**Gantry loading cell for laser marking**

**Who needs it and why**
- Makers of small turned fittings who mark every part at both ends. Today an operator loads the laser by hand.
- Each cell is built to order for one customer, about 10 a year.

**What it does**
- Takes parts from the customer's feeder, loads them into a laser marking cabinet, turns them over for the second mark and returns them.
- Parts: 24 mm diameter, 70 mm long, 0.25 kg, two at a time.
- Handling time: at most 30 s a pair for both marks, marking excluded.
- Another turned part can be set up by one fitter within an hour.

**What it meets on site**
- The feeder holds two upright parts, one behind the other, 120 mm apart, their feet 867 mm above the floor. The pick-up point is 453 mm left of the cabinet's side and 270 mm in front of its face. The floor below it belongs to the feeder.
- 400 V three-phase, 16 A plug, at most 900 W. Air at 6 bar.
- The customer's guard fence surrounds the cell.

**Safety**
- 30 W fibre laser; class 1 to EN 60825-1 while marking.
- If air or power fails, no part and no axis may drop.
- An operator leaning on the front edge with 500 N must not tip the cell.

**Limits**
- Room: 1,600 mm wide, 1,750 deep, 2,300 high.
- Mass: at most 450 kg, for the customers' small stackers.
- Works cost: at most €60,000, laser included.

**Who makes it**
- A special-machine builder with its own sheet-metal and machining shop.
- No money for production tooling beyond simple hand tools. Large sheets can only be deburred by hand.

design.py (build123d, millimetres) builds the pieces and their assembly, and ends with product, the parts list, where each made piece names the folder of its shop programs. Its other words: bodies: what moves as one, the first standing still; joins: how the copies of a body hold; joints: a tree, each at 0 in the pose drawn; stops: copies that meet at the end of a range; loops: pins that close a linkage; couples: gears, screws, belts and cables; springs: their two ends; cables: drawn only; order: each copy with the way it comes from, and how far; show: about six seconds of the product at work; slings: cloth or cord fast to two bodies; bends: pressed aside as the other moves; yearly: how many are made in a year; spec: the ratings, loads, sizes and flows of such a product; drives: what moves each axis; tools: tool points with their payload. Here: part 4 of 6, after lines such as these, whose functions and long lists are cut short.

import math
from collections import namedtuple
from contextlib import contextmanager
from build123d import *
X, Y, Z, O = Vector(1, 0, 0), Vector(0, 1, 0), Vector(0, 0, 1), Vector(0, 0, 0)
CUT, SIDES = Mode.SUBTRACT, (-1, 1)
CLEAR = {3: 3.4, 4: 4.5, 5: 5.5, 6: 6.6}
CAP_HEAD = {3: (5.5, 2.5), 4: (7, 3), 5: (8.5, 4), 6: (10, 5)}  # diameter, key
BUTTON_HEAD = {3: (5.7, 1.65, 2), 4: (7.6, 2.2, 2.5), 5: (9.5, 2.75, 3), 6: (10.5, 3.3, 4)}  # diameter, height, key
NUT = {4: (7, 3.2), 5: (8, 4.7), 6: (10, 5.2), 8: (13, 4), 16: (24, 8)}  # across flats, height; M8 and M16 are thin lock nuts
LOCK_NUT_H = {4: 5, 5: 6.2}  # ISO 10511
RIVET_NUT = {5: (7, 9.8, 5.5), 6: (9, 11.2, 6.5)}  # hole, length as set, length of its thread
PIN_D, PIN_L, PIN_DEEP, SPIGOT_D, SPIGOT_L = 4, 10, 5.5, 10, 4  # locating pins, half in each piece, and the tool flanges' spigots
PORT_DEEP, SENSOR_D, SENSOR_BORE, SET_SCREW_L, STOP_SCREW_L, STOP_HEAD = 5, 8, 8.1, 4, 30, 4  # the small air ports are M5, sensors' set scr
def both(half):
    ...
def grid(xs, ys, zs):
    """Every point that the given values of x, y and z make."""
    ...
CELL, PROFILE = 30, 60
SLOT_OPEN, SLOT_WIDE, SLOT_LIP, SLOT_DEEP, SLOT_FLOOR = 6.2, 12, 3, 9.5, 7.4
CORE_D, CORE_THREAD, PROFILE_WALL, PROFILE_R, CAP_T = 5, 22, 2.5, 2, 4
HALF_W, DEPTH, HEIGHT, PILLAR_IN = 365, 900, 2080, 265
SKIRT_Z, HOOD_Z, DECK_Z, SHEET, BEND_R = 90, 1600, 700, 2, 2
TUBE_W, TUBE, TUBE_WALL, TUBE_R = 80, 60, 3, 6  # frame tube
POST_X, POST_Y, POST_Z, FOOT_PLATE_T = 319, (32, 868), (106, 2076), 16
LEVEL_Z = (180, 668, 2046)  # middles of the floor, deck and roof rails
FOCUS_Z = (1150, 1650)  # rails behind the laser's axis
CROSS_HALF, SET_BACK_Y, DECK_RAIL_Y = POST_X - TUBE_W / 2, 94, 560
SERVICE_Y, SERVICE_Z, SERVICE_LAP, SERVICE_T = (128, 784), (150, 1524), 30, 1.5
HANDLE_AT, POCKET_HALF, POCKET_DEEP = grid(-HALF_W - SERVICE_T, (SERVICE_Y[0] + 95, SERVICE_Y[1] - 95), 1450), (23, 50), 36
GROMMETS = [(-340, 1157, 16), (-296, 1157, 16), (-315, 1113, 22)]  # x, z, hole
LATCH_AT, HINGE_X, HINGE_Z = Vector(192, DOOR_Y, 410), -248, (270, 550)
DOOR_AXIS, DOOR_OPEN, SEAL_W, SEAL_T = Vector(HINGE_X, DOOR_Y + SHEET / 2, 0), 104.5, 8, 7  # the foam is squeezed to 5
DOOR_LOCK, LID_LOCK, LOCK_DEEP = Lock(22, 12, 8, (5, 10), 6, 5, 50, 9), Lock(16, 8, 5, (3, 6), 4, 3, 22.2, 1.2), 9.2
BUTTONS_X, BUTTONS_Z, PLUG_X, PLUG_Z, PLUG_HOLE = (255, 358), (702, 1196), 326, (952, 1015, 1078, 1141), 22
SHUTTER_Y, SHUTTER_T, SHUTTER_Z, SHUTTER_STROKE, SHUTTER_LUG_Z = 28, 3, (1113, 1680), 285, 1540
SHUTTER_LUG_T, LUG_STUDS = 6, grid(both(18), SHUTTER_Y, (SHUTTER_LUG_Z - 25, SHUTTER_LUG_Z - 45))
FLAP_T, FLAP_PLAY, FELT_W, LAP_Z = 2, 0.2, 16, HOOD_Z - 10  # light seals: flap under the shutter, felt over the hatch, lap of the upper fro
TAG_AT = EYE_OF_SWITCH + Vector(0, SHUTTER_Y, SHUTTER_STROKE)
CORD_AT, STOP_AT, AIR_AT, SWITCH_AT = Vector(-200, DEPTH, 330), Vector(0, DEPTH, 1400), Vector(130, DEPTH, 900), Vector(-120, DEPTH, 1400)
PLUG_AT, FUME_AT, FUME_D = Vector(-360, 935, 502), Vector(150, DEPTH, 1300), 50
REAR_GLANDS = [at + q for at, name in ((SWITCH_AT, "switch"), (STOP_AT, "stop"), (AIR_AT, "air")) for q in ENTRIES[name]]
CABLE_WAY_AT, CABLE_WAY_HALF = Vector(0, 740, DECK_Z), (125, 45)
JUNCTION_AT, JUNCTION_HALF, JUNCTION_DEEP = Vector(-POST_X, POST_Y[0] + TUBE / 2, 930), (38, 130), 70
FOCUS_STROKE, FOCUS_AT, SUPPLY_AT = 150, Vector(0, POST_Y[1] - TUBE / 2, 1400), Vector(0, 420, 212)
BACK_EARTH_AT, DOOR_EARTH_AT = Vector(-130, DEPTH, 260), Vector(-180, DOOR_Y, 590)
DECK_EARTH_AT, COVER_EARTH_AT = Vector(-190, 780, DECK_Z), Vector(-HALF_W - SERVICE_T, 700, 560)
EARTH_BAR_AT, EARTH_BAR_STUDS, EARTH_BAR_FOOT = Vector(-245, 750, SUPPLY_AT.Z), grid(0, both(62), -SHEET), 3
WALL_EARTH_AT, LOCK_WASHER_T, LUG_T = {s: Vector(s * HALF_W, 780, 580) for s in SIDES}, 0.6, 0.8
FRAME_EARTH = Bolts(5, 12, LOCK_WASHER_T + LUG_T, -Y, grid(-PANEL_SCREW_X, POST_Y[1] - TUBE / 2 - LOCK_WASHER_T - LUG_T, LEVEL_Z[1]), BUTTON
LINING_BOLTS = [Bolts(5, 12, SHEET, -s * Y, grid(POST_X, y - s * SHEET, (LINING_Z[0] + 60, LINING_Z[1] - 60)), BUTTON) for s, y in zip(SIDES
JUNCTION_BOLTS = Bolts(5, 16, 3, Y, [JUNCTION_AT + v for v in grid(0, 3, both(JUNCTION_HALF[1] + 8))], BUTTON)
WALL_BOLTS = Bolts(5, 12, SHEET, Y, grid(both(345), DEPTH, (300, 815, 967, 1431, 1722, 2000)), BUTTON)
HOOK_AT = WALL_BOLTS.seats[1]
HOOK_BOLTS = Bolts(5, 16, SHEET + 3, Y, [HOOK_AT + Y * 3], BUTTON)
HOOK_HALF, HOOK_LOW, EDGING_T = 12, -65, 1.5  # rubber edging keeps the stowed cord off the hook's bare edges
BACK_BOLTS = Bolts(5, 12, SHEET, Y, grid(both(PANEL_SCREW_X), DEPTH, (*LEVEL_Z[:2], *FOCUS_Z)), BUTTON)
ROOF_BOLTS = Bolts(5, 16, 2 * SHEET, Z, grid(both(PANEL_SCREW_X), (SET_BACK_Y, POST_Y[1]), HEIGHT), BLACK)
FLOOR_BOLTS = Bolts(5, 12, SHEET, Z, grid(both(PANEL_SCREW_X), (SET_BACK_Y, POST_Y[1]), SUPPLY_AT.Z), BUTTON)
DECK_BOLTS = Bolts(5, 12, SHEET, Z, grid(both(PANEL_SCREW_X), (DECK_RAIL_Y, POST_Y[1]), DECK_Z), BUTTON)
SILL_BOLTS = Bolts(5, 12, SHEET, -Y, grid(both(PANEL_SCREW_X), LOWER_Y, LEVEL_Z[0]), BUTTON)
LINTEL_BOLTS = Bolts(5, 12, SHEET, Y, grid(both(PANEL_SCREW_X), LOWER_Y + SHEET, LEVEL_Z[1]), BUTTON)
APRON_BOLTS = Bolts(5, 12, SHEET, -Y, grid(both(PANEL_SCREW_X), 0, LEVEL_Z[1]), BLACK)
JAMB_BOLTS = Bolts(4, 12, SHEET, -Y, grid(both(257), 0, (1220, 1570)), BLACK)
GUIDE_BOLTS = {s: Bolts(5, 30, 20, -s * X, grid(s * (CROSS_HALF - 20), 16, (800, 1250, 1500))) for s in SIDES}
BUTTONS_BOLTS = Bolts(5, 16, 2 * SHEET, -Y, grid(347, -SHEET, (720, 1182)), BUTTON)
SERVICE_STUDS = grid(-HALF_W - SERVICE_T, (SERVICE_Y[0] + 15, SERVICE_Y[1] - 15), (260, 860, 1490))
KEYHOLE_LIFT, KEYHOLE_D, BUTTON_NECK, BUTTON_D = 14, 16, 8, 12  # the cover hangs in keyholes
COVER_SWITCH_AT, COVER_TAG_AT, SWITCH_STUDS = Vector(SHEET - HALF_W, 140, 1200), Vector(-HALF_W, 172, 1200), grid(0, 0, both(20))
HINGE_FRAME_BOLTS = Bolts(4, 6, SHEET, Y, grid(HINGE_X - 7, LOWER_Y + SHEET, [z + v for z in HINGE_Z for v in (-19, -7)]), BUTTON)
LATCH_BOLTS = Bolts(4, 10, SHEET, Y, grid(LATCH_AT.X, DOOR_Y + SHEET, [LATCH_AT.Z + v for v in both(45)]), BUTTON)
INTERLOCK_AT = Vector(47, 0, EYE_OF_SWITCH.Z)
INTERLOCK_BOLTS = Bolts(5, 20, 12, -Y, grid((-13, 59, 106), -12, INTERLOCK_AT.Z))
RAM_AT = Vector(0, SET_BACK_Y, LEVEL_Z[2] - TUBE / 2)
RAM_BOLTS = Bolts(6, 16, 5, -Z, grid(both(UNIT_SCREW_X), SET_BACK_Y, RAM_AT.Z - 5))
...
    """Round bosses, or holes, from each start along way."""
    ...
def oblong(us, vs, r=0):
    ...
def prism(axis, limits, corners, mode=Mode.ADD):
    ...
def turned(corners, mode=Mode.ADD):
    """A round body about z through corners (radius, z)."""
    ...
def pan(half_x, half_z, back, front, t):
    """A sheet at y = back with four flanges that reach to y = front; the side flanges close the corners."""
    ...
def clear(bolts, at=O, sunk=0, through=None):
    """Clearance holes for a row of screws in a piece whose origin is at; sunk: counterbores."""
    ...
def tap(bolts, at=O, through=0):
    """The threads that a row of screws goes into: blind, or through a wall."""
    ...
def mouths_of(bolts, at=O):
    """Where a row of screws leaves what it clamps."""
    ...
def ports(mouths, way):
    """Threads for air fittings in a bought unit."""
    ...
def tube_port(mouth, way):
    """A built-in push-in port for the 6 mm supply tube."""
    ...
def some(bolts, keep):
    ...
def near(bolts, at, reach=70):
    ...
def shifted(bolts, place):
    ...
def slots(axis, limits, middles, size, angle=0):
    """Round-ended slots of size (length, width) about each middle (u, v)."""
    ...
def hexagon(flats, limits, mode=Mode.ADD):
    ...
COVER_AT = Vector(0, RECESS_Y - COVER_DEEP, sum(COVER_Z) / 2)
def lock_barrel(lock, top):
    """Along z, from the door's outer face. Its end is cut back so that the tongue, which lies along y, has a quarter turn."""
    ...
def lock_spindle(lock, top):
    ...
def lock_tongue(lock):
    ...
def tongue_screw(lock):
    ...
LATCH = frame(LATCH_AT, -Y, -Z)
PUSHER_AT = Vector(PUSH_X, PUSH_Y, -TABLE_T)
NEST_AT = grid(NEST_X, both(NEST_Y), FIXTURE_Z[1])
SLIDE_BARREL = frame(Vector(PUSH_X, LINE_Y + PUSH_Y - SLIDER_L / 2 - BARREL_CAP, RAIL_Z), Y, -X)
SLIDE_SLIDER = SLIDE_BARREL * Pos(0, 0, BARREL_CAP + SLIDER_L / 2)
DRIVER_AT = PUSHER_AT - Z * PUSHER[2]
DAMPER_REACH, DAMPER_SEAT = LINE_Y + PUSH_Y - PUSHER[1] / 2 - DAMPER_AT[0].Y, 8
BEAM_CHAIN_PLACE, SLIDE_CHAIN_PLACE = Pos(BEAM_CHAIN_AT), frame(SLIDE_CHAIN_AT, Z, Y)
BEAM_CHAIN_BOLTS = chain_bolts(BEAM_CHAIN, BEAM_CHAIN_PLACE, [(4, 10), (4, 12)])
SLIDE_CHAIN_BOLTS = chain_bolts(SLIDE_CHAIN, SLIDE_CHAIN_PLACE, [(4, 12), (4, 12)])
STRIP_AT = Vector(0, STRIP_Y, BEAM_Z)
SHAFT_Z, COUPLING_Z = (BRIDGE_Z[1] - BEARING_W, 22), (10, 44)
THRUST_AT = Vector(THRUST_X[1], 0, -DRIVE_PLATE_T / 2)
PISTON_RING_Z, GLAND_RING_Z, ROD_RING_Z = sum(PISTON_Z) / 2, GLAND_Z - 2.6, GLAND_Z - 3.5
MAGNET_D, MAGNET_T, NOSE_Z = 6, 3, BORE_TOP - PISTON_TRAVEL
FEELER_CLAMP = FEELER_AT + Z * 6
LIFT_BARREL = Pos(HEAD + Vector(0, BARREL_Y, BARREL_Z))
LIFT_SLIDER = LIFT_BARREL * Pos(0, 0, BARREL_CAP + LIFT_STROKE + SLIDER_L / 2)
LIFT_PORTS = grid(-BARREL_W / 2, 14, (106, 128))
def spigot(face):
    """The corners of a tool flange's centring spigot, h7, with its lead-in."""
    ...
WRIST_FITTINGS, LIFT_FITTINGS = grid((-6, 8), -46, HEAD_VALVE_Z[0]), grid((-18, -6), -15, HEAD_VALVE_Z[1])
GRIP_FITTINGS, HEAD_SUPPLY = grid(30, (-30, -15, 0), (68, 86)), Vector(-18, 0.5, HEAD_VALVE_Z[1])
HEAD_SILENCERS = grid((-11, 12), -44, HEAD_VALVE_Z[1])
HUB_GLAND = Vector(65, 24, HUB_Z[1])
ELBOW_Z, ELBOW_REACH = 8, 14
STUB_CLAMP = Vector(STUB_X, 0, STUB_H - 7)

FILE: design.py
def make_swivel():  # along z, from its flange
    with BuildPart() as p:
        prism(Z, (0, 12), oblong(both(48), both(48), 8))
        turned([(12.05, -10), (PILOT_D / 2 - 0.05, -10), (PILOT_D / 2 - 0.05, 0), (46, 0), (46, 12), (58, 12), (58, 60, 6), (40, 72), (0, 72), (0, 60), (12.05, 60), (12.05, 50.1), (20, 50.1), (20, 19.9), (12.05, 19.9)])
        turned(oblong((0, 12.05), (0, 12)), CUT)
        rods(5, 12, grid(both(38), both(38), 0), Z, CUT)
        ports(SWIVEL_PORTS, -Z)
    return p.part


def make_swivel_shaft():
    with BuildPart() as p:
        face = ARM_T / 2 - SWIVEL_Y[1]
        turned([*spigot(face), (20, face), (20, face + 9), (12, face + 9), (12, 20), (19.5, 20), (19.5, 50), (12, 50), (12, 59), (0, 59)])
        rods(4, 8, grid(both(10), both(10), face), Z, CUT)
        rods(PIN_D, PIN_DEEP, [Vector(ARM_PIN.X, 0, face)], Z, CUT)
    return p.part


def make_claw_body():
    with BuildPart() as p:
        prism(Z, (0, 34), oblong(both(16), both(11), 1))
        tap(CLAW_BODY_BOLTS)
        rods(PIN_D, PIN_DEEP, CLAW_PINS, Z, CUT)
        ports(CLAW_PORTS, -Y)
    return p.part


def make_claw_band():
    with BuildPart() as p:
        prism(Z, (34, 36), oblong(both(16), both(11), 1))
    return p.part


def make_claw_guide():
    with BuildPart() as p:
        prism(Z, (36, 48), oblong(both(16), both(11), 1))
        prism(X, both(16), [(-9.05, 39), (9.05, 39), (9.05, 44.05), (7.05, 44.05), (7.05, 48), (-7.05, 48), (-7.05, 44.05), (-9.05, 44.05)], CUT)
    return p.part


def make_claw_jaw():
    """Its rack lies beside that of the other jaw."""
    with BuildPart() as p:
        prism(X, (2.2, 16), [(-9, 39.05), (9, 39.05), (9, 44), (7, 44), (7, CLAW_Z), (-7, CLAW_Z), (-7, 44), (-9, 44)])
        block((-6, 16), (0.5, 4), (39.05, 42))
        block((2.2, 11), (-4.8, 0.3), (39.05, 42.8), CUT)
        tap(CLAW_BOLTS, through=6)
    return p.part


def make_stop_post():
    with BuildPart() as p:
        hexagon(10, (0, STOP_POST_H))
        rods(6, 10, [O], -Z)
        rods(6, 16, [Z * STOP_POST_H], -Z, CUT)
    return p.part


def make_arm_sensor():
    """The arm covers its face when it stands over the fixture."""
    with BuildPart() as p:
        face = -ARM_T / 2 - SENSOR_GAP
        prism(X, (8, 18), oblong((-27, face), (19, 40), 1.5))
        block((-12, 8), (-27, -24), (19, 40))
        rods(10, 6, [Vector(-2, -27, 30)], -Y)
        clear(ARM_SENSOR_BOLTS)
    return p.part


def make_table_eye():  # diffuse sensor M10, looks down at the slide
    with BuildPart() as p:
        turned([(0, -60), (5, -60), (5, 0), (8, 0), (8, 6), (5, 6), (5, 14), (2.5, 14), (2.5, 24), (4.5, 24), (4.5, 33), (0, 33)])
    return p.part


VALVE_Z = [-265 + 15 * k for k in range(8)]
# One fitting a tube; from below, a pair each for slide, shutter, turner lift, swing, front claw and rear claw
TERMINAL_PORTS, TERMINAL_SUPPLY = [q for k in range(6) for q in grid((-36, -20), -140, VALVE_Z[0] + 21 * k)], Vector(-28, -140, -280)


def make_manifold():
    with BuildPart() as p:
        block((-45, COLUMN_X[0]), (-140, -96), (-288, -137))
        clear(TERMINAL_BOLTS, sunk=25)
        ports(TERMINAL_PORTS, Y)
        tube_port(TERMINAL_SUPPLY, -Y)
    return p.part


def make_valve():
    with BuildPart() as p:
        prism(X, (-30, 0), oblong((-22, 22), both(7), 1))
    return p.part


def make_valve_coil():
    with BuildPart() as p:
        prism(X, (-50, -30), oblong((-22, 4), both(6.5), 1.5))
        rods(8, 10, [Vector(-40, -22, 0)], -Y)
    return p.part


# ======================================================================== control box
def make_box_strap():
    with BuildPart() as p:
        prism(Y, (BOX.Y, -PROFILE), oblong(STRAP_X, STRAP_Z, 3))
        clear(STRAP_BOLTS[1])
        clear(some(BOX_BOLTS, lambda q: q.X > 0), -BOX)
    return p.part


def make_control_box():
    with BuildPart() as p:
        pan(*TRAY_HALF, 0, BOX_T + 1 - BOX_DEEP, BOX_T)
        for bolts in (BOX_BOLTS, DIN_BOLTS, VENT_BOLTS, INLET_BOLTS, OUTLET_BOLTS):
            clear(bolts)
        rods(STANDOFF_D, BOX_T, CLINCH_AT, -Z, CUT)
        rods(5, BOX_T, [BOX_EARTH_AT], -Y, CUT)
        rods(STANDOFF_D, BOX_T, [Vector(q.X, 0, q.Z) for q in BOARD_BOLTS.seats], -Y, CUT)
        prism(X, (INLET_AT.X, INLET_AT.X + BOX_T), oblong(*[[c + v for v in both(size / 2)] for c, size in zip((INLET_AT.Y, INLET_AT.Z), INLET_CUT)], 3), CUT)
        rods(14, BOX_T, [NETWORK_AT], X, CUT)
        rods(24, BOX_T, [OUTLET_AT], -X, CUT)
        for q in LOCK_AT:  # the locks' tongues turn into these
            prism(Z, (TRAY_HALF[1] - BOX_T, TRAY_HALF[1]), oblong((q.X - 12, q.X + 12), (q.Y + LOCK_DEEP - 0.2, q.Y + LOCK_DEEP + LID_LOCK.t + 1), 1), CUT)
        slots(Z, (-TRAY_HALF[1], BOX_T - TRAY_HALF[1]), [(x, -55) for x in range(-150, 151, 10)], (50, 3), 90)  # air comes in here, and leaves by the hoods
        for q in VENT_AT:
            prism(Z, (q.Z - BOX_T, q.Z), oblong((q.X - 38, q.X + 38), (q.Y - 20, q.Y + 20), 4), CUT)
    return p.part


def make_box_lid():
    with BuildPart() as p:
        pan(*BOX_HALF, -BOX_DEEP, LID_RIM - BOX_DEEP, BOX_T)
        rods(LID_LOCK.barrel + 0.4, BOX_T, LOCK_AT, Y, CUT)
        rods(5, BOX_T, [LID_EARTH_AT], Y, CUT)
    return p.part


def make_valve_board():
    with BuildPart() as p:
        block(both(BOARD_SIZE[0] / 2), both(BOARD_SIZE[1] / 2), (0, BOARD_T))
        rods(3.2, BOARD_T, [Vector(u, v, 0) for u, v in BOARD_HOLES], Z, CUT)
    return p.part


# Bought for the control box
def make_lid_lock():
    with BuildPart() as p:
        prism(Z, (0, 5), oblong(both(17), both(17), 2))
        lock_barrel(LID_LOCK, 5)
        rods(14, 4, [Z * 5], -Z, CUT)
    return p.part


def make_lock_insert():
    with BuildPart() as p:
        rods(13.8, 2, [Z * 1.1], Z)
        block(both(1.5), both(5.5), (3.1, 5))
        lock_spindle(LID_LOCK, 1.1)
    return p.part


def make_lock_ring():
    with BuildPart() as p:
        hexagon(20, (-5, 0))
        rods(LID_LOCK.barrel, 5, [O], -Z, CUT)
    return p.part


def make_lock_tongue():
    return lock_tongue(LID_LOCK)


HINGE_DROP = -BOX_HALF[1] - LID_AXIS.Z


def make_lid_hinge():
    """The leaf under the box, with the two outer knuckles; origin on the axis. The wing lies against its wedge when the lid hangs down."""
    with BuildPart() as p:
        at = LID_AXIS + X * BOX_HINGE_X[0]
        block(both(18), (HINGE_DROP, 24), (0, -TRAY_HALF[1] - LID_AXIS.Z))
        for s in SIDES:
            block((s * 6.1, s * 18), (0, HINGE_DROP), (0, 2.8))
            rods(6, 11.9, [X * s * 6.1], s * X)
        slope = math.tan(math.radians(LID_OPEN))
        prism(X, both(18), [(HINGE_DROP, 1), (HINGE_DROP, HINGE_DROP * slope), (12, 12 * slope), (12, 1)])
        rods(3.1, 36, [X * -18], X, CUT)
        clear(near(BOX_HINGE_BOLTS, at), at, sunk=3)
    return p.part


def make_lid_hinge_wing():
    with BuildPart() as p:
        block(both(18), (-12, -HINGE_DROP), (0, HINGE_DROP))
        block(both(6), (-HINGE_DROP, 0), (0, 2.8))
        rods(6, 12, [X * -6], X)
        rods(3, 36, [X * -18], X)
    return p.part


def make_lid_gasket():
    with BuildPart() as p:
        limits = (BOX_T - BOX_DEEP, BOX_T + GASKET_T - BOX_DEEP)
        prism(Y, limits, oblong(*[both(v) for v in TRAY_HALF]))
        prism(Y, limits, oblong(*[both(v - SEAL_W) for v in TRAY_HALF]), CUT)
    return p.part


def make_vent_hood():
    with BuildPart() as p:
        prism(Y, both(38), [(-60, 0), (60, 0), (60, 12, 3), (0, 16, 200), (-60, 12, 3)])
        block(both(38), (-20, 38), (0, 9), CUT)
        rods(4, 8, grid(both(48), 0, 0), Z, CUT)
    return p.part


INLET_THREADS, INLET_GLAND = grid(*[both(v / 2) for v in INLET_HOLES], 0), Vector(0, INLET_HALF + 1, 80)


def make_inlet_base():  # multipole connector, size 24B; along z from the wall, long side along y
    with BuildPart() as p:
        prism(Z, (0, 8), oblong(both(22.5), both(INLET_HALF + 10), 4))
        prism(Z, (8, 27), oblong(both(21.5), both(INLET_HALF), 4))
        rods(8, 2 * INLET_HALF + 18, grid(both(12), -INLET_HALF - 9, 22.5), Y)  # latches
        rods(4, 8, INLET_THREADS, Z, CUT)
    return p.part


def make_inlet_hood():
    with BuildPart() as p:
        h = INLET_HALF
        prism(X, both(21.5), [(-h, 28), (h, 28), (h, 70), (h - 10, 105, 4), (5 - h, 105, 4), (-h, 70)])
        block(both(20), both(h - 2), (27, 28))
        block(both(22.5), both(h), (34, 44))
        rods(40, 12, [INLET_GLAND], -Y)
        rods(32, 10, [INLET_GLAND], -Y, CUT)
    return p.part


def make_network_socket():
    with BuildPart() as p:
        prism(Z, (0, 14), oblong(both(12), both(19), 3))
        prism(X, both(10), [(19, 8), (19, 11), (52, 26), (53, 23)])  # its lifted cap
        rods(4, 8, grid(0, both(14), 0), Z, CUT)
    return p.part


def make_outlet_box():
    with BuildPart() as p:
        prism(Y, both(35), oblong((0, 68), both(42), 4))
        prism(Y, (-35, -34), oblong((12, 48), both(35), 2), CUT)
        block((54, 55), both(36), both(43), CUT)
        block((54, 55), both(34), both(41))
        rods(4, 8, grid(0, both(24), 0), X, CUT)
        rods(36, 20, [Vector(36, 0, -42)], -Z)
    return p.part


def make_din_rail():
    with BuildPart() as p:
        half = [(0, 13.5), (-6.5, 13.5), (-6.5, 17.5), (-7.5, 17.5), (-7.5, 12.5), (-1, 12.5)]
        prism(X, DIN_X, half + [(y, -z) for y, z in half[::-1]])
        rods(CLEAR[4], 1, grid((DIN_X[0] + 8, DIN_X[1] - 8), 0, 0), -Y, CUT)
    return p.part


def make_device(name):
    """A housing that clips on the rail, stepped at its terminals."""
    _, wide, high, deep, _ = DEVICES[name]
    with BuildPart() as p:
        half = [(-3, high / 2), (14 - deep, high / 2), (14 - deep, high / 2 - 12), (-deep, high / 2 - 12)]
        prism(X, (0, wide), half + [(y, -z) for y, z in half[::-1]])
        block((0, wide), (-7.5, -6.5), both(17.5), CUT)
        block((0, wide), (-6.5, 0), both(15), CUT)
        count = int(wide // 7.5)
        rods(3.5, 5, grid([wide / 2 + 7.5 * (k - (count - 1) / 2) for k in range(count)], 14 - deep, both(high / 2 - 6)), Y, CUT)
    return p.part


# ======================================================================== standard fasteners
def make_cap_screw(d, length):
    with BuildPart() as p:
        head, key = CAP_HEAD[d]
        turned([(0, -length), (d * 0.4, -length), (d / 2, d * 0.1 - length), (d / 2, 0), (head / 2, 0), (head / 2, d * 0.9), (head / 2 - d * 0.1, d), (0, d)])
        hexagon(key, (d * 0.45, d), CUT)
    return p.part


def make_button_screw(d, length):
    with BuildPart() as p:
        head, high, key = BUTTON_HEAD[d]
        turned([(0, -length), (d * 0.4, -length), (d / 2, d * 0.1 - length), (d / 2, 0), (head / 2, 0), (head / 2, high * 0.15), (head * 0.36, high * 0.7), (head * 0.2, high), (0, high)])
        hexagon(key, (high * 0.35, high), CUT)
    return p.part


def make_set_screw(d):
    with BuildPart() as p:
        turned([(0, -SET_SCREW_L), (d * 0.38, -SET_SCREW_L), (d / 2, d * 0.12 - SET_SCREW_L), (d / 2, 0), (0, 0)])
        hexagon(d / 2, (-d / 2, 0), CUT)
    return p.part


def make_stop_screw():
    with BuildPart() as p:
        turned([(0, -STOP_SCREW_L), (2.4, -STOP_SCREW_L), (3, 0.6 - STOP_SCREW_L), (3, 0), (0, 0)])
        hexagon(10, (0, STOP_HEAD))
    return p.part


def make_nut(d):
    with BuildPart() as p:
        hexagon(NUT[d][0], (0, NUT[d][1]))
        rods(d, NUT[d][1], [O], Z, CUT)
    return p.part


def make_lock_nut(d):
    with BuildPart() as p:
        hexagon(NUT[d][0], (0, NUT[d][1]))
        rods(NUT[d][0] - 0.5, LOCK_NUT_H[d], [O], Z)
        rods(d, LOCK_NUT_H[d], [O], Z, CUT)
    return p.part


def make_rivet_nut(d):  # as set, flush in its countersink; the collar that folds out behind the wall is left out
    with BuildPart() as p:
        hole, length, threaded = RIVET_NUT[d]
        turned([(d / 2 + 0.15, 0), (hole / 2 + 0.5, 0), (hole / 2, -0.5), (hole / 2, -length), (d / 2, -length), (d / 2, threaded - length), (d / 2 + 0.15, threaded - length)])
    return p.part


def make_slot_nut(d):
    with BuildPart() as p:
        half = [(2.95, 0.9), (2.95, 0), (5.3, 0), (5.3, -3.2), (3.5, -5)]
        prism(X, both(8), half + [(-u, v) for u, v in half[::-1]])
        rods(d, 6, [Z * -5], Z, CUT)
    return p.part


def make_lock_washer():  # DIN 6798 A, pressed flat
    with BuildPart() as p:
        turned(oblong((2.65, 5), (0, LOCK_WASHER_T)))
    return p.part


def make_earth_lug():  # DIN 46237; the wire leaves along -x
    with BuildPart() as p:
        turned(oblong((2.65, 5), (0, LUG_T)))
        block((-10, -4), both(2), (0, LUG_T))
        rods(5, 10, [Vector(-8, 0, 2.5)], -X)
    return p.part


def make_clinch_nut():
    with BuildPart() as p:
        turned([(1.5, -0.9), (STANDOFF_D / 2, -0.9), (STANDOFF_D / 2, 0), (3.15, 0), (3.15, 1.5), (1.5, 1.5)])
    return p.part


def make_standoff():
    with BuildPart() as p:
        turned(oblong((1.5, STANDOFF_D / 2), (0, -BOARD_AT.Y)))
    return p.part


def make_stud(length=12):
    with BuildPart() as p:
        rods(5, length, [O], Z)
    return p.part


# ======================================================================== how it goes together, step by step
AT, BODIES, JOINS, ORDER, FASTENERS = {}, {"frame": []}, [], [], {}
benches, links = [ORDER], ["frame"]


@contextmanager
def link(name):
    """What is put in here moves with this link."""
    links.append(name)
    yield
    links.pop()


def step(labels, way, travel, **more):
    benches[-1].append({"put": labels, **(more or ({"from": list(way), "travel": travel} if benches[-1] else {}))})


@contextmanager
def bench(name, way, travel, **more):
    """What is put in here is built aside, and then goes in as one."""
    benches.append([])
    yield
    steps = benches.pop()
    benches[-1].append({"group": name, "steps": steps})
    step(["@" + name], way, travel, **more)


def path(*moves):
    return {"path": [list(move) for move in moves]}


def located(place):
    return Pos(place) if isinstance(place, Vector) else place


def new(name, places, on=None):
    """Copies of a piece at these places; returns their names."""
    labels = []
    for place in places if isinstance(places, list) else [places]:
        AT.setdefault(name, []).append(located(place))
        labels.append(f"{name}-{len(AT[name])}")
    BODIES.setdefault(on or links[-1], []).extend(labels)
    return labels


def join(kind, these, those):
    JOINS.extend([a, b, kind] for a, b in zip(these, those * len(these) if len(those) == 1 else those))


def put(name, places, way=Z, travel=40, kind=None, to=None, **more):
    labels = new(name, places)
    step(labels, way, travel, **more)
    if kind:
        join(kind, labels, to)
    return labels


def unit(place, way, travel, *parts):
    """A bought unit: the names of its parts, or (name, link) for those that move."""
    labels = [new(part, place) if isinstance(part, str) else new(part[0], place, part[1]) for part in parts]
    step(sum(labels, []), way, travel)
    return labels


def screw(bolts, at=O, *further):
    """further: the moves that take the screws on into the open."""
    bolts, name = shifted(bolts, located(at)), f"{bolts.head} M{bolts.d}x{bolts.length}"
    FASTENERS[name] = bolts
    put(name, [frame(p, bolts.way) for p in bolts.seats], bolts.way, bolts.length + 2, **(path(bolts.way * bolts.length, *further) if further else {}))


def slide_in(bolts, along, travel):
    """Screws whose heads go into a slot from the profile's end."""
    name = f"{bolts.head} M{bolts.d}x{bolts.length}"
    FASTENERS[name] = bolts
    put(name, [frame(p, bolts.way) for p in bolts.seats], along, travel)


def nuts(bolts, at=O, wall=0, kind="Nut", **more):
    bolts = shifted(bolts, located(at))
    put(f"{kind} M{bolts.d}", [frame(p - bolts.way * (bolts.grip + wall), -bolts.way) for p in bolts.seats], -bolts.way, 12, **more)


def slot_nuts(along, travel, *rows, plugs=[]):
    """Slid in from the profile's end."""
    step([label for bolts in rows for label in new(f"Slot nut M{bolts.d}", [frame(p - bolts.way * (bolts.grip + SLOT_LIP), bolts.way, along) for p in bolts.seats])] + plugs, along, travel)


def moved(bolts, *offsets):
    return bolts._replace(seats=[p + q for q in offsets for p in bolts.seats])


def push_in(places, way):
    places = [frame(p, way) for p in places]
    step(new("Fitting", places) + new("Fitting collar", [p * Pos(0, 0, 13) for p in places]), way, 8)


def elbows(places, way, knob=False):
    name = "Throttle" if knob else "Elbow"
    labels = new(name, places) + new(name + " collar", [p * frame(Vector(ELBOW_REACH, 0, ELBOW_Z), X) for p in places])
    step(labels + (new("Throttle knob", places) if knob else []), way, 8)


def earth_stud(at, way, sheet, t, stud="Stud"):
    """Pressed into the sheet from its far face; the lug lies between a toothed washer and the nut."""
    put(stud, frame(at, way), -way, 15, "press", sheet)
    for name, high in (("Lock washer", 0), ("Earth lug", LOCK_WASHER_T), ("Nut M5", LOCK_WASHER_T + LUG_T)):
        put(name, frame(at + way * (t + high), way), way, 14)


def earth_screw(bolts):
    for name, high in (("Lock washer", 0), ("Earth lug", LOCK_WASHER_T)):
        put(name, [frame(q + bolts.way * high, bolts.way) for q in mouths_of(bolts)], bolts.way, 10)
    screw(bolts)


def on_studs(name, at, sheet, t):
    studs = [at + q for q in SWITCH_STUDS]
    put("Stud", [frame(q - X * t, X) for q in studs], -X, 15, "press", sheet)
    put(name, at, X, 15)
    put("Nut M5", [frame(q + X * 5, X) for q in studs], X, 12)


def pins(mouths, way, piece):
    """Pressed into piece by half their length; they stand out along way."""
    put("Locating pin", [frame(q - way * PIN_L / 2, way) for q in mouths], way, 12, "press", piece)


def clamp_sensor(at, way):
    """A set screw from the side way, on to a sensor whose axis goes through at."""
    put("Set screw", frame(at + way * (SENSOR_D / 2 + SET_SCREW_L), way), way, 12)


def stop_screw(name, top, mouth, way):
    """Its head ends at top; its nut locks it against the mouth of its thread."""
    with bench(name, way, STOP_SCREW_L):
        put("Stop screw", frame(top - way * STOP_HEAD, way))
        put("Nut M6", frame(mouth, way), -way, STOP_SCREW_L)


def bearings(places, way, inner, outer, travel=25):
    return [unit(place, way, travel, ("Bearing inner ring", inner), ("Bearing outer ring", outer)) for place in places]


GROMMET = {16: "Small grommet", 22: "Large grommet"}
CROSS_RAILS = [(SET_BACK_Y, LEVEL_Z[0]), (SET_BACK_Y, LEVEL_Z[2]), (DECK_RAIL_Y, LEVEL_Z[1]), (POST_Y[0], LEVEL_Z[1])] + [(POST_Y[1], z) for z in LEVEL_Z + FOCUS_Z]


def tube_at(q):
    """The post or cross rail in whose wall a point lies."""
    if abs(q.X) < CROSS_HALF - 1:
        return f"Cross rail-{1 + min(range(len(CROSS_RAILS)), key=lambda k: math.dist(CROSS_RAILS[k], (q.Y, q.Z)))}"
    return (("Left post-1", "Right post-1"), ("Rear post-1", "Rear post-2"))[q.Y > DEPTH / 2][q.X > 0]


def rivet_nuts(bolts, **more):
    mouths = mouths_of(bolts)
    put(f"Rivet nut M{bolts.d}", [frame(q, bolts.way) for q in mouths], bolts.way, 14, "crimp", [tube_at(q) for q in mouths], **more)

def build_frame():
    """The welded frame, and what the cabinet hides."""
    for s, name in zip(SIDES, ("Left post", "Right post")):
        corners = grid(s * POST_X, POST_Y, 0)
        front = put(name, corners[0], X, 100)
        rails = put("Side rail", grid(s * POST_X, sum(POST_Y) / 2, LEVEL_Z), X, 100, "weld", front)
        rear = put("Rear post", corners[1], X, 100)
        join("weld", rails, rear)
        put("Foot plate", [p + Z * SKIRT_Z for p in corners], -Z, 20, "weld", front + rear)
        if s < 0:
            cross = put("Cross rail", [Vector(0, y, z) for y, z in CROSS_RAILS], X, 600)
        join("weld", cross, [rails[0], rails[2], rails[1]] + front + rear * 5)
    for bolts in (WALL_BOLTS, BACK_BOLTS, ROOF_BOLTS, FLOOR_BOLTS, DECK_BOLTS, SILL_BOLTS, APRON_BOLTS, BUTTONS_BOLTS, JUNCTION_BOLTS, RAM_BOLTS, FOCUS_BOLTS, FRAME_EARTH, *LINING_BOLTS, *GUIDE_BOLTS.values()):
        rivet_nuts(bolts)
    rivet_nuts(LINTEL_BOLTS, **path(Y * 20, -Z * 80))
    earth_screw(FRAME_EARTH)
    for k, q in enumerate(grid(both(POST_X), POST_Y, 0), 1):
        with bench(f"foot {k}", -Z, 60):
            unit(q, Z, 0, "Foot stud", "Foot base")
            put("Nut M16", frame(q + Z * SKIRT_Z, -Z), Z, 60)
    put("Junction box", JUNCTION_AT, Y)
    screw(JUNCTION_BOLTS)
    for x, z, d in GROMMETS:
        put(GROMMET[d], frame(Vector(x, JUNCTION_AT.Y, z), Y), Y, 10, "press", ["Left post-1"])
    with bench("floor", -Y, 920, **path(Z * 5, -Y * 920)):
        floor = put("Floor", O)
        studs = [EARTH_BAR_AT + q for q in EARTH_BAR_STUDS]
        put("Dark stud", studs, -Z, 15, "press", floor)
        put("Lock washer", [q + Z * SHEET for q in studs], Z, 14)
        put("Earth bar", EARTH_BAR_AT + Z * LOCK_WASHER_T, Z, 14)
        put("Nut M5", [q + Z * (SHEET + LOCK_WASHER_T + EARTH_BAR_FOOT) for q in studs], Z, 14)
        put("Laser supply", SUPPLY_AT)
        screw(SUPPLY_BOLTS)
    screw(FLOOR_BOLTS)
    with bench("deck", -Y, 920, **path(Z * 15, -Y * 920)):
        deck = put("Deck", O)
        earth_stud(DECK_EARTH_AT, -Z, deck, SHEET, "Dark stud")
        put("Cable way", CABLE_WAY_AT)
        screw(CABLE_WAY_BOLTS)
    screw(DECK_BOLTS)
    put("Lining", O, X, 130)
    for bolts in LINING_BOLTS:
        screw(bolts)
    unit(FOCUS_AT, -Y, 860, "Focus axis", ("Focus carriage", "laser"))
    screw(FOCUS_BOLTS)
    put("Focus drive", FOCUS_AT + FOCUS_DRIVE_AT, -X)
    screw(FOCUS_DRIVE_BOLTS, FOCUS_AT)
    with link("laser"):
        put("Laser head", FOCUS_AT, -Y, 780)
        screw(LASER_BOLTS)
    for s, name in zip(SIDES, ("Left guide", "Right guide")):
        put(name, O, -Y, 60)
        screw(GUIDE_BOLTS[s], O, -s * X * 20)
    with link("shutter"):
        with bench("shutter", Z, 1050):
            sheet = put("Shutter", O)
            put("Long stud", [frame(q, Y) for q in LUG_STUDS], -Y, 22, "press", sheet)
            put("Shutter flap", O, Y, 10, "glue", sheet)
        put("Shutter lug", O, Y, 100)
        put("Lock nut M5", [frame(q + Y * (SHUTTER_T + SHUTTER_LUG_T), Y) for q in LUG_STUDS], Y, 100)
        put("Shutter tag", TAG_AT, -Y)
        screw(TAG_BOLTS)
    with bench("shutter cylinder", Y, 100):
        unit(RAM_AT, Z, 0, "Shutter cylinder", ("Shutter rod", "shutter"))
        put("Shutter throttle", [frame(RAM_AT + q, Y, -X) for q in RAM_PORTS], Y, 8)
    screw(RAM_BOLTS)
    with link("shutter"):
        put("Rod nut", Vector(0, SET_BACK_Y, SHUTTER_LUG_Z - SHUTTER_LUG_T - 8.4), -Z, 20)
    with bench("front plate", -Y, 40):
        plate = put("Front plate", O)
        put("Hatch felt", O, Y, 30, "glue", plate)
        put("Interlock", INTERLOCK_AT, -Y)
        screw(INTERLOCK_BOLTS)
        nuts(INTERLOCK_BOLTS, wall=SHEET)
    screw(APRON_BOLTS)
    screw(JAMB_BOLTS)


def build_stand():
    """The stand."""
    with bench("stand", -Y, STAND_Y[1] + 20):
        for s, name in zip(SIDES, ("Left stand rail", "Right stand rail")):
            with bench(name.lower(), s * X, 40):
                rail = put(name, Vector(s * RAIL_X, 0, RAIL_Z))
                plugs = new("Slot plug", [frame(Vector(s * x, BAFFLE_Y + 2.5, RAIL_Z + v), way, Y) for x, way in ((STAND_HALF, s * X), (TIE_HALF, -s * X)) for v in (-45, -15, 15, 45)]
                            + [frame(Vector(s * (RAIL_X + v), BAFFLE_Y + 17, DECK_Z), -Z, Y) for v in both(15)])  # the lower ones lie behind the stand's slot nuts
                slot_nuts(Y, 1150, SHAFT_BOLTS[s], STAND_BOLTS[s], BAFFLE_BOLTS[s], SIDE_BAFFLE_BOLTS[s], *([moved(COLUMN_BOLTS, TURNER)] if s < 0 else [TRAY_BOLTS, TROUGH_FOOT_BOLTS]), plugs=plugs)
                join("press", plugs, rail)
                slide_in(some(TIE_BOLTS[s], lambda q: q.Y < 0), -Y, 170)
                slide_in(some(TIE_BOLTS[s], lambda q: q.Y > 0), Y, 260)
                slide_in(LEG_BOLTS[s], -Y, 60)
                leg = put("Leg", Pos(s * RAIL_X, LEG_Y, 0) * Rot(0, 0, 90 - 90 * s), -Z)
                slide_in(LOW_TIE_BOLTS[s], -Z, 110)
                put("Leg cap", frame(Vector(s * RAIL_X, LEG_Y, LEG_FOOT + 2 * CAP_T), -Z), -Z, 12, "press", leg)
                if s < 0:
                    put("Rail cap", frame(Vector(-RAIL_X, STAND_Y[0] + CAP_T, RAIL_Z), -Y), -Y, 12, "press", rail)
            if s < 0:
                put("Tie", [Vector(0, LEG_Y, TIE_Z)] + grid(0, CYLINDER_TIE_Y, RAIL_Z - CELL), X)
                put("Deep tie", grid(0, DEEP_TIE_Y, RAIL_Z), X)
                slot_nuts(X, 2 * TIE_HALF, *CYLINDER_BOLTS, READER_BOLTS, moved(DAMPER_BOLTS, *DAMPER_AT))
        put("Baffle", O, Z, 170)
        for s in SIDES:
            screw(BAFFLE_BOLTS[s])
        for s in SIDES:
            put("Slide shaft", Vector(s * RAIL_X, 0, STAND_TOP))
            screw(SHAFT_BOLTS[s])
        step(new("Slide cylinder", SLIDE_BARREL) + new("Slide piston", SLIDE_SLIDER, "slide") + new("Slide driver", SLIDE + DRIVER_AT, "slide"), Z, 100)
        for bolts in CYLINDER_BOLTS:
            screw(bolts)
        elbows([SLIDE_BARREL * frame(q, -Z) for q in SLIDE_PORTS], -Y, knob=True)
        for q, way in zip(DAMPER_AT, (Y, -Y)):
            with bench(f"damper at {q.Y:g}", Z, 60):
                put("Damper holder", q)
                put("Damper", frame(q + Z * DAMPER_Z, way), way, 25)
            screw(DAMPER_BOLTS, q)
        put("Chain tray", O, X)
        screw(TRAY_BOLTS)
        put("Right baffle", O, X, 60)
        screw(SIDE_BAFFLE_BOLTS[1])
    for s in SIDES:
        screw(STAND_BOLTS[s], O, -Z * TUBE)
    put("Cable seal", O, -X, 25, "glue", ["Left stand rail-1"])  # contact adhesive; the seal is slit to each bore with a knife, to let the leads in
    put("Left baffle", O, Z, 170)
    screw(SIDE_BAFFLE_BOLTS[-1])


def build_slide():
    """The slide and its fixture."""
    with link("slide"):
        put("Pusher", SLIDE + PUSHER_AT, Z, 60)
        with bench("table", -Y, 460):
            table = put("Table", SLIDE)
            wipers = [SLIDE + q + v for q in BUSH_AT for v in grid(0, (-BUSH_L / 2, BUSH_L / 2 - 1), -BUSH_H)]
            step(new("Slide bush", [SLIDE + q for q in BUSH_AT]) + new("Bush wiper", wipers), -Z, 20)
            screw(BUSH_BOLTS, SLIDE)
            put("Dowel", [SLIDE + q for q in DOWEL_AT], Z, 15, "press", table)
            step(new("Socket base", SLIDE + SOCKET_AT) + new("Socket hood", SLIDE + SOCKET_AT) + new("Socket gland", frame(SLIDE + SOCKET_AT + SOCKET_GLAND, SOCKET_WAY, Y)), Z, 20)
            screw(SOCKET_BOLTS, SLIDE)
        screw(PUSHER_BOLTS, SLIDE)
        put("Fixture base", SLIDE + FIXTURE_AT)
        with bench("fixture", Z, 20):
            fixture = put("Fixture block", SLIDE + FIXTURE_AT)
            put("Anvil", SLIDE + FIXTURE_AT + Z * FIXTURE_Z[1], Z, 12, "press", fixture)
            pins([SLIDE + q + v for q in NEST_AT for v in NEST_PINS], Z, fixture)
            for q in NEST_AT:
                with bench(f"nest at {q.Y:g}", Z, 60):
                    plate = put("Nest plate", SLIDE + q)
                    put("Nest", SLIDE + q + Z * NEST_PLATE_T, Z, 30, "press", plate)
                    put("Nest sensor", SLIDE + q + Z * (NEST_PLATE_T - NEST_DEEP - 0.5), -Z, 12)
                    put("Nut M8", frame(SLIDE + q + Z * (NEST_PLATE_T - NEST_DEEP - NEST_FLOOR), -Z), -Z, 25)
                screw(NEST_PLATE_BOLTS, SLIDE + q)
            put("Name strip", SLIDE + FIXTURE_AT, -Y)
            screw(GATE_BOLTS, SLIDE)
            screw(BLANK_BOLTS, SLIDE)
            screw(SIDE_BLANK_BOLTS, SLIDE)
            for place, way in zip(BOW_PLACES, (X, -X)):
                put("Fixture handle", Pos(SLIDE + FIXTURE_AT) * place, way)
                screw(BOW_BOLTS, Pos(SLIDE + FIXTURE_AT) * place, way * BOW_OUT)
        screw(FIXTURE_BOLTS, SLIDE)
        put("Tow bracket", SLIDE)
        screw(TOW_BOLTS, SLIDE)
    put("Cable cover", O, -Y, 20)
    screw(TROUGH_BOLTS)
    screw(TROUGH_FOOT_BOLTS)
    put("Slide chain", SLIDE_CHAIN_PLACE, in_place="wound")
    for bolts, body in zip(SLIDE_CHAIN_BOLTS, ("frame", "slide")):
        with link(body):
            screw(bolts)
            nuts(bolts, wall=SHEET, kind="Lock nut")
    put("Reader bracket", O, -Y)
    screw(READER_BOLTS)
    unit(READER_AT, Z, 20, "Reader", "Reader window")
    screw(READER_FOOT_BOLTS)
    put("Reader hood", READER_AT, Z, 60)
    screw(READER_HOOD_BOLTS)


def build_turner():
    """The turning station."""
    with bench("turner", -X, 80):
        put("Column", TURNER)
        with bench("outrigger", -X, 20):
            put("Outrigger", TURNER + Vector(0, OUTRIGGER_Y, OUTRIGGER_Z))
            slot_nuts(-X, 120, moved(SHIELD_BOLTS, TURNER))
            for name, bolts in (("Shield", SHIELD_BOLTS), ("Rest plate", REST_BOLTS)):
                put(name, TURNER, bolts.way)
                screw(bolts, TURNER)
        screw(ROOT_BOLTS, TURNER)
        put("Turner rail", TURNER + GUIDE_AT, X)
        screw(GUIDE_RAIL_BOLTS, TURNER)
        unit(TURNER + JACK_AT, Z, 100, "Turner cylinder", ("Turner rod", "turner lift"))
        screw(JACK_BODY_BOLTS, TURNER)
        elbows([frame(TURNER + JACK_AT + q, -X, way) for q, way in zip(JACK_PORTS, (Z, -Z))], -X, knob=True)
        valves = [TURNER + q for q in grid(-45, -118, VALVE_Z)]
        step(new("Manifold", TURNER) + new("Valve", valves) + new("Valve coil", valves), -X, 40)
        screw(TERMINAL_BOLTS, TURNER)
        push_in([TURNER + q for q in TERMINAL_PORTS], -Y)
        with link("turner lift"):
            step(new("Turner block", TURNER + GUIDE_AT) + new("Turner wiper", [TURNER + GUIDE_AT + Z * v for v in both(24.25)]), Z, 90)
            put("Lift link", TURNER)
            screw(ROD_BOLTS, TURNER)
            with bench("lift plate", X, 80):
                put("Swivel plate", TURNER)
                swivel = frame(TURNER + Y * SWIVEL_Y[1], Y)
                unit(swivel, Y, 75, "Swivel", ("Swivel shaft", "arm"))
                screw(SWIVEL_BOLTS, TURNER)
                elbows([swivel * frame(q, Z, -X) for q in SWIVEL_PORTS], Y, knob=True)
                put("Lift plate", TURNER, X)
                screw(SWIVEL_PLATE_BOLTS, TURNER)
            screw(GUIDE_BLOCK_BOLTS, TURNER)
            screw(LINK_BOLTS, TURNER)
            put("Eye bracket", TURNER, X)
            screw(EYE_BOLTS, TURNER)
            put("Table eye", TURNER + EYE_AT, Z, 65)
        with link("arm"):
            with bench("arm", -Y, 15):
                arm = put("Arm", TURNER)
                pins([TURNER + ARM_PIN], Y, arm)
                pins([TURNER + q for q in HAND_PINS], -Z, arm)
                post = TURNER + STOP_POST_AT
                put("Stop post", post, Z, 15)
                stop_screw("lift stop", Vector(post.X, post.Y, TURNER.Z + STOP_TOP), post + Z * STOP_POST_H, Z)
                with bench("hand", -Z, 20):
                    plate = put("Hand plate", TURNER + Vector(-ARM_R, 0, ARM_Z[0]))
                    pins([TURNER + q + v for q in HAND_AT for v in CLAW_PINS], Z, plate)
                    for k, q in enumerate(HAND_AT, 1):
                        halves = [Pos(TURNER + q) * Rot(0, 0, a) for a in (0, 180)]
                        jaws = [new("Claw jaw", half, f"claw {k}{ab}")[0] for half, ab in zip(halves, "ab")]
                        step(new("Claw body", halves[0]) + new("Claw band", halves[0]) + new("Claw guide", halves[0]) + jaws, Z, 20)
                        screw(CLAW_BODY_BOLTS, halves[0])
                        elbows([frame(TURNER + q + v, Y) for v in CLAW_PORTS], Y)
                        for half, ab, s in zip(halves, "ab", (1, -1)):
                            with bench(f"stub {k}{ab}", Z, 40):
                                put("Sensor stub", half)
                                unit(half * Pos(STUB_X, 0, FLAG_Z - SENSOR_GAP), Z, 20, "Sensor", "Sensor cap")
                                clamp_sensor((half * Pos(STUB_CLAMP)).position, -s * Y)
                            screw(STUB_BOLTS, half)
                            with link(f"claw {k}{ab}"):
                                put("Claw", half)
                                screw(CLAW_BOLTS, half)
                screw(HAND_BOLTS, TURNER)
            screw(ARM_BOLTS, TURNER)
        with link("turner lift"):
            with bench("sensor bar", Z, 60):
                put("Sensor bar", TURNER)
                put("Arm sensor", TURNER, -X)
                screw(ARM_SENSOR_BOLTS, TURNER)
            screw(BAR_BOLTS, TURNER)
    screw(COLUMN_BOLTS, TURNER)


def build_skin():
    """The cabinet's skin."""
    front = put("Lower front", O, -Z, 560)
    screw(SILL_BOLTS)
    screw(LINTEL_BOLTS, O, Y * 20, -Z * 80)
    put("Door seal", O, -Y, 80, "glue", front)
    with link("door"), bench("door", -Y, 80):
        door = put("Door", O)
        hinges = [DOOR_AXIS + Z * z for z in HINGE_Z]
        join("weld", unit(hinges, Y, 20, ("Door hinge", "frame"), "Door hinge wing")[1], door)
        put("Door pane", O, Y, 10, "glue", door)
        earth_stud(DOOR_EARTH_AT, Y, door, SHEET, "Dark stud")
        unit(LATCH, -Y, 20, "Door latch", "Latch barrel", ("Latch handle", "latch"))
        screw(LATCH_BOLTS)
    screw(HINGE_FRAME_BOLTS)
    with link("latch"):
        put("Latch tongue", LATCH, Y, 15)
        screw(tongue_screw(DOOR_LOCK), LATCH)
    for s, name in zip(SIDES, ("Left wall", "Right wall")):
        with bench(name.lower(), s * X, 110):
            wall = put(name, O)
            earth_stud(WALL_EARTH_AT[s], -s * X, wall, SHEET)
            if s < 0:
                on_studs("Cover switch", COVER_SWITCH_AT, wall, SHEET)
    with link("cover"), bench("service cover", -X, 45, **path(Z * KEYHOLE_LIFT, -X * 45)):
        cover = put("Service cover", O)
        put("Stud", [frame(q, X) for q in SERVICE_STUDS], -X, 15, "press", cover)
        put("Cover button", [frame(q + X * SERVICE_T, X) for q in SERVICE_STUDS], X, 14)
        on_studs("Cover tag", COVER_TAG_AT, cover, SERVICE_T)
        earth_stud(COVER_EARTH_AT, X, cover, SERVICE_T)
        put("Handle", HANDLE_AT, -X, 40, "snap", cover)
    for x, z, d in GROMMETS:
        put(GROMMET[d], frame(Vector(x, 0, z), -Y), -Y, 10, "press", ["Left wall-1"])
    panel = put("Button panel", O, X, 110)
    screw(BUTTONS_BOLTS)
    put("Blanking plug", [frame(q, -Y) for q in grid(PLUG_X, -SHEET, PLUG_Z)], -Y, 10, "press", panel)
    put("Left hood", O, Z, 500)
    put("Right hood", O, Z, 500)
    screw(some(WALL_BOLTS, lambda q: q != HOOK_AT))
    hook = put("Cord hook", HOOK_AT, Y)
    screw(HOOK_BOLTS)
    for s in SIDES:
        put("Hook edging", Pos(HOOK_AT + Vector(s * HOOK_HALF, 35, HOOK_LOW + 1.5)) * Rot(0, 0, 90 - 90 * s), s * X, 15, "glue", hook)
    with bench("upper front", -Y, 140, **path(Z * (HOOD_Z - LAP_Z + 2), -Y * 140)):
        cover = put("Upper cover", COVER_AT)
        put("Upper front", O, Y, 20, "weld", cover)
    for s in SIDES:
        with bench(f"upright at {s * POST_X}", -Y, 20):
            put("Upright", Vector(s * POST_X, -CELL, 0))
            slot_nuts(Z, 500, UPRIGHT_BOLTS[s], STRAP_BOLTS[s], moved(ANGLE_BACK_BOLTS, *[q for q in ANGLE_AT if q.X * s > 0]))
        screw(UPRIGHT_BOLTS[s], O, Y * (TUBE + 20), -s * X * 150)
    put("Cable tie", TIE_AT, -X, 20, "glue", ["Upright-1"])
    with bench("back panel", Y, 80):
        back = put("Back panel", O)
        earth_stud(BACK_EARTH_AT, -Y, back, SHEET, "Dark stud")
        put("Fume port", FUME_AT, Y)
        screw(FUME_BOLTS)
        step(new("Stop box", STOP_AT) + new("Stop button", frame(STOP_AT + Y * 55, Y)), Y, 20)
        put("Main switch", SWITCH_AT, Y)
        put("Air unit", AIR_AT, Y)
        screw(REAR_UNIT_BOLTS)
        put("Gland", [frame(q - Y * SHEET, -Y) for q in REAR_GLANDS], -Y, 15)
        put("Gland", frame(CORD_AT, Y), Y, 15)
        put("Gland locknut", frame(CORD_AT - Y * SHEET, -Y), -Y, 12)
    screw(BACK_BOLTS)
    put("Roof", O)
    screw(ROOF_BOLTS)
    with link("plug"):
        unit(PLUG_AT, Y, 60, "Mains plug", "Plug sleeve")

def build_belt_axis():
    """The belt axis."""
    with bench("belt axis", -Y, 80):
        beam = put("Beam", Vector(0, BEAM_Y, BEAM_Z))
        slot_nuts(X, 1320, STRIP_BOLTS, moved(ANGLE_FOOT_BOLTS, *ANGLE_AT), BEAM_CHAIN_BOLTS[0], BEAM_EARTH, moved(LIMIT_BOLTS, LIMIT_AT), moved(DRIVE_BOLTS, DRIVE), moved(THRUST_BOLTS, DRIVE), moved(IDLER_BOLTS, IDLER), moved(ANCHOR_BOLTS, IDLER))
        put("Beam cap", frame(Vector(BEAM_X[0], BEAM_Y, BEAM_Z), -X), -X, 12, "press", beam)
        put("Duct", Vector(0, BEAM_CHAIN_AT.Y, BEAM_CHAIN_AT.Z), Z, 40, "glue", beam)
        earth_screw(BEAM_EARTH)
        angles = put("Beam angle", ANGLE_AT)
        screw(moved(ANGLE_FOOT_BOLTS, *ANGLE_AT))
        put("Rail strip", STRIP_AT, -Y)
        screw(STRIP_BOLTS)
        put("Home switch", HOME_AT, -Z)
        screw(moved(HOME_BOLTS, *HOME_AT))
        put("Limit switch", LIMIT_AT, -Z)
        screw(LIMIT_BOLTS, LIMIT_AT, -Z * 20)
        rail = put("Wide rail", STRIP_AT, -Y)
        screw(WIDE_BOLTS)
        put("Rail plug", [frame(q, -Y) for q in PLUG_HOLES], -Y, 5, "press", rail)
        with link("carriage"):
            put("Wide block", CARRIAGE, -X, 100)
        put("Buffer", [frame(q, -Y) for q in STOP_HOLES], -Y)
        screw(BUFFER_BOLTS)
        screw(RAIL_END_BOLTS)
        with bench("drive", X, 130):
            put("Motor plate", DRIVE)
            output = unit(DRIVE, Z, 45, "Gearbox", "Gearbox flange", ("Gearbox output", "drive pulley"), ("Gearbox input", "motor rotor"))[2:]
            screw(GEAR_BOLTS, DRIVE)
            rotor = unit(DRIVE + Z * MOTOR_Z, Z, 30, "Motor", "Motor plug", ("Motor rotor", "motor rotor"))[2]
            join("clamp", output[1], rotor)
            screw(MOTOR_BOLTS, DRIVE)
            with link("motor rotor"):
                screw(SUN_SCREW, DRIVE, Y * 30)
            with link("drive pulley"):
                middle = DRIVE + Z * sum(COUPLING_Z) / 2
                halves = [frame(middle, -Z, Y), Pos(middle)]
                hubs = new("Coupling hub", halves)
                step(hubs + new("Coupling spider", middle), -Z, 20)
                screw(HUB_SCREW, halves[0])
            put("Motor spacer", [DRIVE + Vector(q.X, q.Y, 0) for q in TOWER_BOLTS.seats], -Z)
            plate = put("Drive plate", DRIVE, -Z)
            screw(TOWER_BOLTS, DRIVE)
            with link("drive pulley"), bench("pulley shaft", -Z, 45):  # the bearings are pressed on by their inner rings; the outer rings slide into the plates
                shaft = put("Pulley shaft", DRIVE)
                (upper,) = bearings([DRIVE - Z * DRIVE_PLATE_T], Z, "drive pulley", "frame", 40)
                put("Key", DRIVE + Z * BELT_Z, X, 10)
                put("Drive pulley", DRIVE + Z * BELT_Z, -Z, 55)
                (lower,) = bearings([DRIVE + Z * SHAFT_Z[0]], -Z, "drive pulley", "frame")
                join("press", upper[0] + lower[0], shaft)
            with link("drive pulley"):
                screw(HUB_SCREW, halves[1])
            join("clamp", hubs, output[0] + shaft)
        screw(DRIVE_BOLTS, DRIVE)
        with bench("thrust block", -Z, 20):
            put("Thrust block", DRIVE)
            stop_screw("thrust screw", DRIVE + Vector(DRIVE_START, 0, THRUST_AT.Z), DRIVE + THRUST_AT, X)
        screw(THRUST_BOLTS, DRIVE)
        with bench("idler", -Z, 20):
            with link("idler"):
                wheel = put("Idler pulley", IDLER + Z * BELT_Z)
            for inner, outer in bearings([IDLER + Z * BELT_Z, IDLER + Z * (BELT_Z - BEARING_W)], -Z, "frame", "idler"):
                join("press", outer, wheel)
            put("Idler axle", IDLER)
            put("Idler plate", IDLER)
            put("Axle washer", IDLER + AXLE_BOLTS.seats[0], -Z)
            screw(AXLE_BOLTS, IDLER)
        screw(IDLER_BOLTS, IDLER)
        put("Tension block", IDLER, -Z)
        screw(ANCHOR_BOLTS, IDLER)
        screw(JACK_BOLTS, IDLER)
        put("Belt", (DRIVE + IDLER) / 2 + Z * BELT_Z, in_place="wound")
        put("Bridge spacer", [DRIVE + Vector(q.X, q.Y, BRIDGE_Z[1]) for q in BRIDGE_BOLTS.seats], -Z, 45)
        put("Bearing bridge", DRIVE, -Z, 20)
        screw(BRIDGE_BOLTS, DRIVE)
        with link("carriage"):
            put("Carriage plate", CARRIAGE, -Y)
            screw(BLOCK_BOLTS, CARRIAGE)
            put("Belt clamp", CARRIAGE, -Z, 60)
            screw(CLAMP_BOLTS, CARRIAGE)
            put("Belt jaw", CARRIAGE, **path(Y * 10, -Z * 60))
            screw(BELT_BOLTS, CARRIAGE)
            with bench("hose bracket", -Y, 20):
                put("Hose bracket", CARRIAGE)
                put("Gland", CARRIAGE + HOSE_AT, Z, 15)
                put("Gland locknut", frame(CARRIAGE + HOSE_AT - Z * SHEET, -Z), -Z, 12)
            screw(HOSE_BOLTS, CARRIAGE)
    screw(moved(ANGLE_BACK_BOLTS, *ANGLE_AT))
    put("Angle cover", ANGLE_AT, Z, 30, "press", angles)


GRIPPERS = [HEAD + q for q in GRIPPER_AT]


def build_head():
    """The head."""
    with link("lift"), bench("head", -Y, 40):
        step(new("Lift barrel", LIFT_BARREL) + new("Lift slider", LIFT_SLIDER, "carriage"), Z, 0)
        elbows([LIFT_BARREL * frame(q, -X, -Y) for q in LIFT_PORTS], -X, knob=True)
        with link("carriage"):
            elbows([LIFT_SLIDER * Pos(BRAKE_PORT)], Z)
        unit(HEAD, -Y, 20, "Wrist", ("Wrist shaft", "wrist"))
        screw(WRIST_BOLTS, HEAD)
        elbows([frame(HEAD + q, X, -Y) for q in WRIST_PORTS], X, knob=True)
        unit(HEAD, -Y, 100, "Head valves", "Head coils")
        screw(VALVE_BOLTS, HEAD)
        for fittings, way in ((WRIST_FITTINGS, -Z), (LIFT_FITTINGS, Z), (GRIP_FITTINGS, X)):
            push_in([HEAD + q for q in fittings], way)
        put("Silencer", [HEAD + q for q in HEAD_SILENCERS], Z, 8)
        put("Hub", HEAD, -Y)
        screw(HUB_BOLTS, HEAD)
        plugs = [frame(HEAD + Vector(x, HUB_Y, z), -Y) * Rot(0, 0, lean) for x, z, lean in HUB_PORTS]
        put("Coil plug", plugs[0], -Y, 10)
        put("Hub plug", plugs[1:], -Y, 10)
        put("Gland", HEAD + HUB_GLAND, Z, 12)
        with link("wrist"), bench("twin gripper", -Z, 20):
            plate = put("Cross plate", HEAD)
            pins([HEAD + FLANGE_PIN], Z, plate)
            put("Grip switch", [frame(HEAD + q, -X) for q in GRIP_SWITCH_AT], -X, 30)
            for k, q in enumerate(GRIPPERS, 1):
                halves = [Pos(q) * Rot(0, 0, a) for a in (0, 180)]
                with bench(f"gripper {k}", -Z, 20):
                    body = put("Gripper body", q)
                    pins([q + v for v in GRIP_PINS], Z, body)
                    put("Gallery plug", q + GALLERY_AT - Z * 0.5, Z, 8)  # set with thread sealant
                    with bench(f"piston {k}", -Z, 45):
                        with link(f"piston {k}"):
                            piston = put("Piston", q)
                            put("Magnet", q + Z * (NOSE_Z - MAGNET_T - 0.2), Z, 8, "glue", piston)
                            put("Piston ring", q + Z * PISTON_RING_Z, Z, 20)
                            put("Rod ring", q + Z * ROD_RING_Z, -Z, 28)
                        put("Gripper spring", q + Z * GLAND_Z, -Z, 45)
                        with bench(f"sealing flange {k}", -Z, 30):
                            put("Sealing flange", q)
                            put("Piston ring", q + Z * GLAND_RING_Z, Z, 8)
                    for half, ab, s in zip(halves, "ab", (1, -1)):
                        with link(f"lever {k}{ab}"):
                            put("Lever", half * Pos(0, PIVOT_Y, PIVOT_Z), s * Y, 12)
                    housing = put("Lever housing", q, -Z, 35)
                    put("Lever pin", [frame(q + v, X) for v in grid(-10, both(PIVOT_Y), PIVOT_Z)], -X, 42, "press", housing)
                    for half, ab in zip(halves, "ab"):
                        with link(f"jaw {k}{ab}"):
                            put("Jaw", half, -Z, 10)
                    put("Gripper lid", q, -Z, 35)
                    screw(STACK_BOLTS, q)
                    for half, ab, s in zip(halves, "ab", (1, -1)):
                        with link(f"jaw {k}{ab}"):
                            put("Finger", half, -Z, 20)
                            screw(FINGER_BOLTS, half)
                        put("Nozzle holder", half, -Z)
                        screw(NOZZLE_BOLTS, half)
                        unit(half * Pos(NOZZLE_X, 0, LID_Z - 26), -Z, 10, "Nozzle", "Nozzle tip")
                        elbows([half * Pos(NOZZLE_X, 0, LID_Z)], Z)
                    put("Feeler holder", q, -Z, 90)
                    screw(FEELER_BOLTS, q)
                    unit(frame(q + FEELER_AT - Z * FEELER_OUT, -Z), -Z, 35, "Sensor", "Sensor cap")
                    clamp_sensor(q + FEELER_CLAMP, -Y)
                    elbows([frame(q + v, -Y, X * math.copysign(1, v.X)) for v in PISTON_PORTS + NOZZLE_PORTS], -Y, knob=True)
                    elbows([frame(q + BLOW_PORT, X, Y if k == 1 else -Y)], X)
                screw(TOP_BOLTS, q)
            with bench("stop block", -Z, 180):
                put("Stop block", HEAD)
                put("Damper", [frame(HEAD + q + Z * DAMPER_REACH, -Z) for q in LIFT_STOPS], -Z, 25)
            screw(STOP_BLOCK_BOLTS, HEAD)
        with link("wrist"):
            screw(FLANGE_BOLTS, HEAD)
    with link("carriage"):
        screw(SLIDER_BOLTS, CARRIAGE)
        put("Chain mast", CARRIAGE, Z, 60)
        screw(MAST_BOLTS, CARRIAGE)
    put("Beam chain", BEAM_CHAIN_PLACE, in_place="wound")
    screw(BEAM_CHAIN_BOLTS[0])
    with link("carriage"):
        screw(BEAM_CHAIN_BOLTS[1])
        nuts(BEAM_CHAIN_BOLTS[1], wall=SHEET, kind="Lock nut")


UNLOCKED = Rot(0, 0, 90)


def build_control_box():
    """The control box."""
    for s in SIDES:
        put("Box strap", Pos(0, 0, sum(STRAP_Z) / 2) * Rot(0, 90 - 90 * s, 0) * Pos(0, 0, -sum(STRAP_Z) / 2), -Y)
        screw(STRAP_BOLTS[s])
    with bench("control box", -Y, 40):
        case = put("Control box", BOX)
        put("Standoff", [frame(BOX + Vector(q.X, 0, q.Z), -Y) for q in BOARD_BOLTS.seats], Y, 12, "press", case)
        put("Clinch nut", [BOX + q for q in CLINCH_AT], Z, 10, "press", case)
        earth_stud(BOX + BOX_EARTH_AT, -Y, case, BOX_T)
        put("Vent hood", [BOX + q for q in VENT_AT])
        screw(VENT_BOLTS, BOX)
        inlet = frame(BOX + INLET_AT, -X, -Y)
        unit(inlet, -X, 20, "Inlet base", "Inlet hood")
        put("Inlet gland", inlet * frame(INLET_GLAND, Y), Z, 12)
        put("Network socket", frame(BOX + NETWORK_AT, -X, -Y), -X)
        screw(INLET_BOLTS, BOX)
        put("Outlet box", BOX + OUTLET_AT, X)
        screw(OUTLET_BOLTS, BOX)
        for k, z in enumerate(DIN_Z):
            with bench(f"mounting rail {k + 1}", -Y, 130):
                rail = put("DIN rail", BOX + Vector(0, -BOX_T, z))
                for name, (x, *_, row) in DEVICES.items():
                    if row == k:
                        put(name, BOX + Vector(x, -BOX_T, z), X, 450, "clamp", rail)  # each also clips on and off from the front
        screw(DIN_BOLTS, BOX)
        nuts(DIN_BOLTS, BOX)
        put("Valve board", frame(BOX + BOARD_AT, -Y), -Y, 120)
        screw(BOARD_BOLTS, BOX)
    screw(BOX_BOLTS, BOX)
    nuts(BOX_BOLTS, BOX)
    with link("lid"), bench("box lid", -Y, 45):
        lid = put("Box lid", BOX)
        hinges = [BOX + LID_AXIS + X * x for x in BOX_HINGE_X]
        join("weld", unit(hinges, -Z, 15, ("Lid hinge", "frame"), "Lid hinge wing")[1], lid)
        put("Lid gasket", BOX, Y, 25, "glue", lid)
        earth_stud(BOX + LID_EARTH_AT, Y, lid, BOX_T)
        for k, q in enumerate(LOCK_AT, 1):
            place = frame(BOX + q, -Y)
            step(new("Lid lock", place) + new("Lock insert", place * UNLOCKED, f"lock {k}"), -Y, 20)
            put("Lock ring", place * Pos(0, 0, -BOX_T), Y, 20)
            with link(f"lock {k}"):
                put("Lock tongue", place * UNLOCKED, Y, 15)
                screw(tongue_screw(LID_LOCK), place)
    screw(BOX_HINGE_BOLTS, BOX, -Z * 10, -Y * 120)


for build in (build_frame, build_stand, build_slide, build_turner, build_skin, build_belt_axis, build_head, build_control_box):
    build()
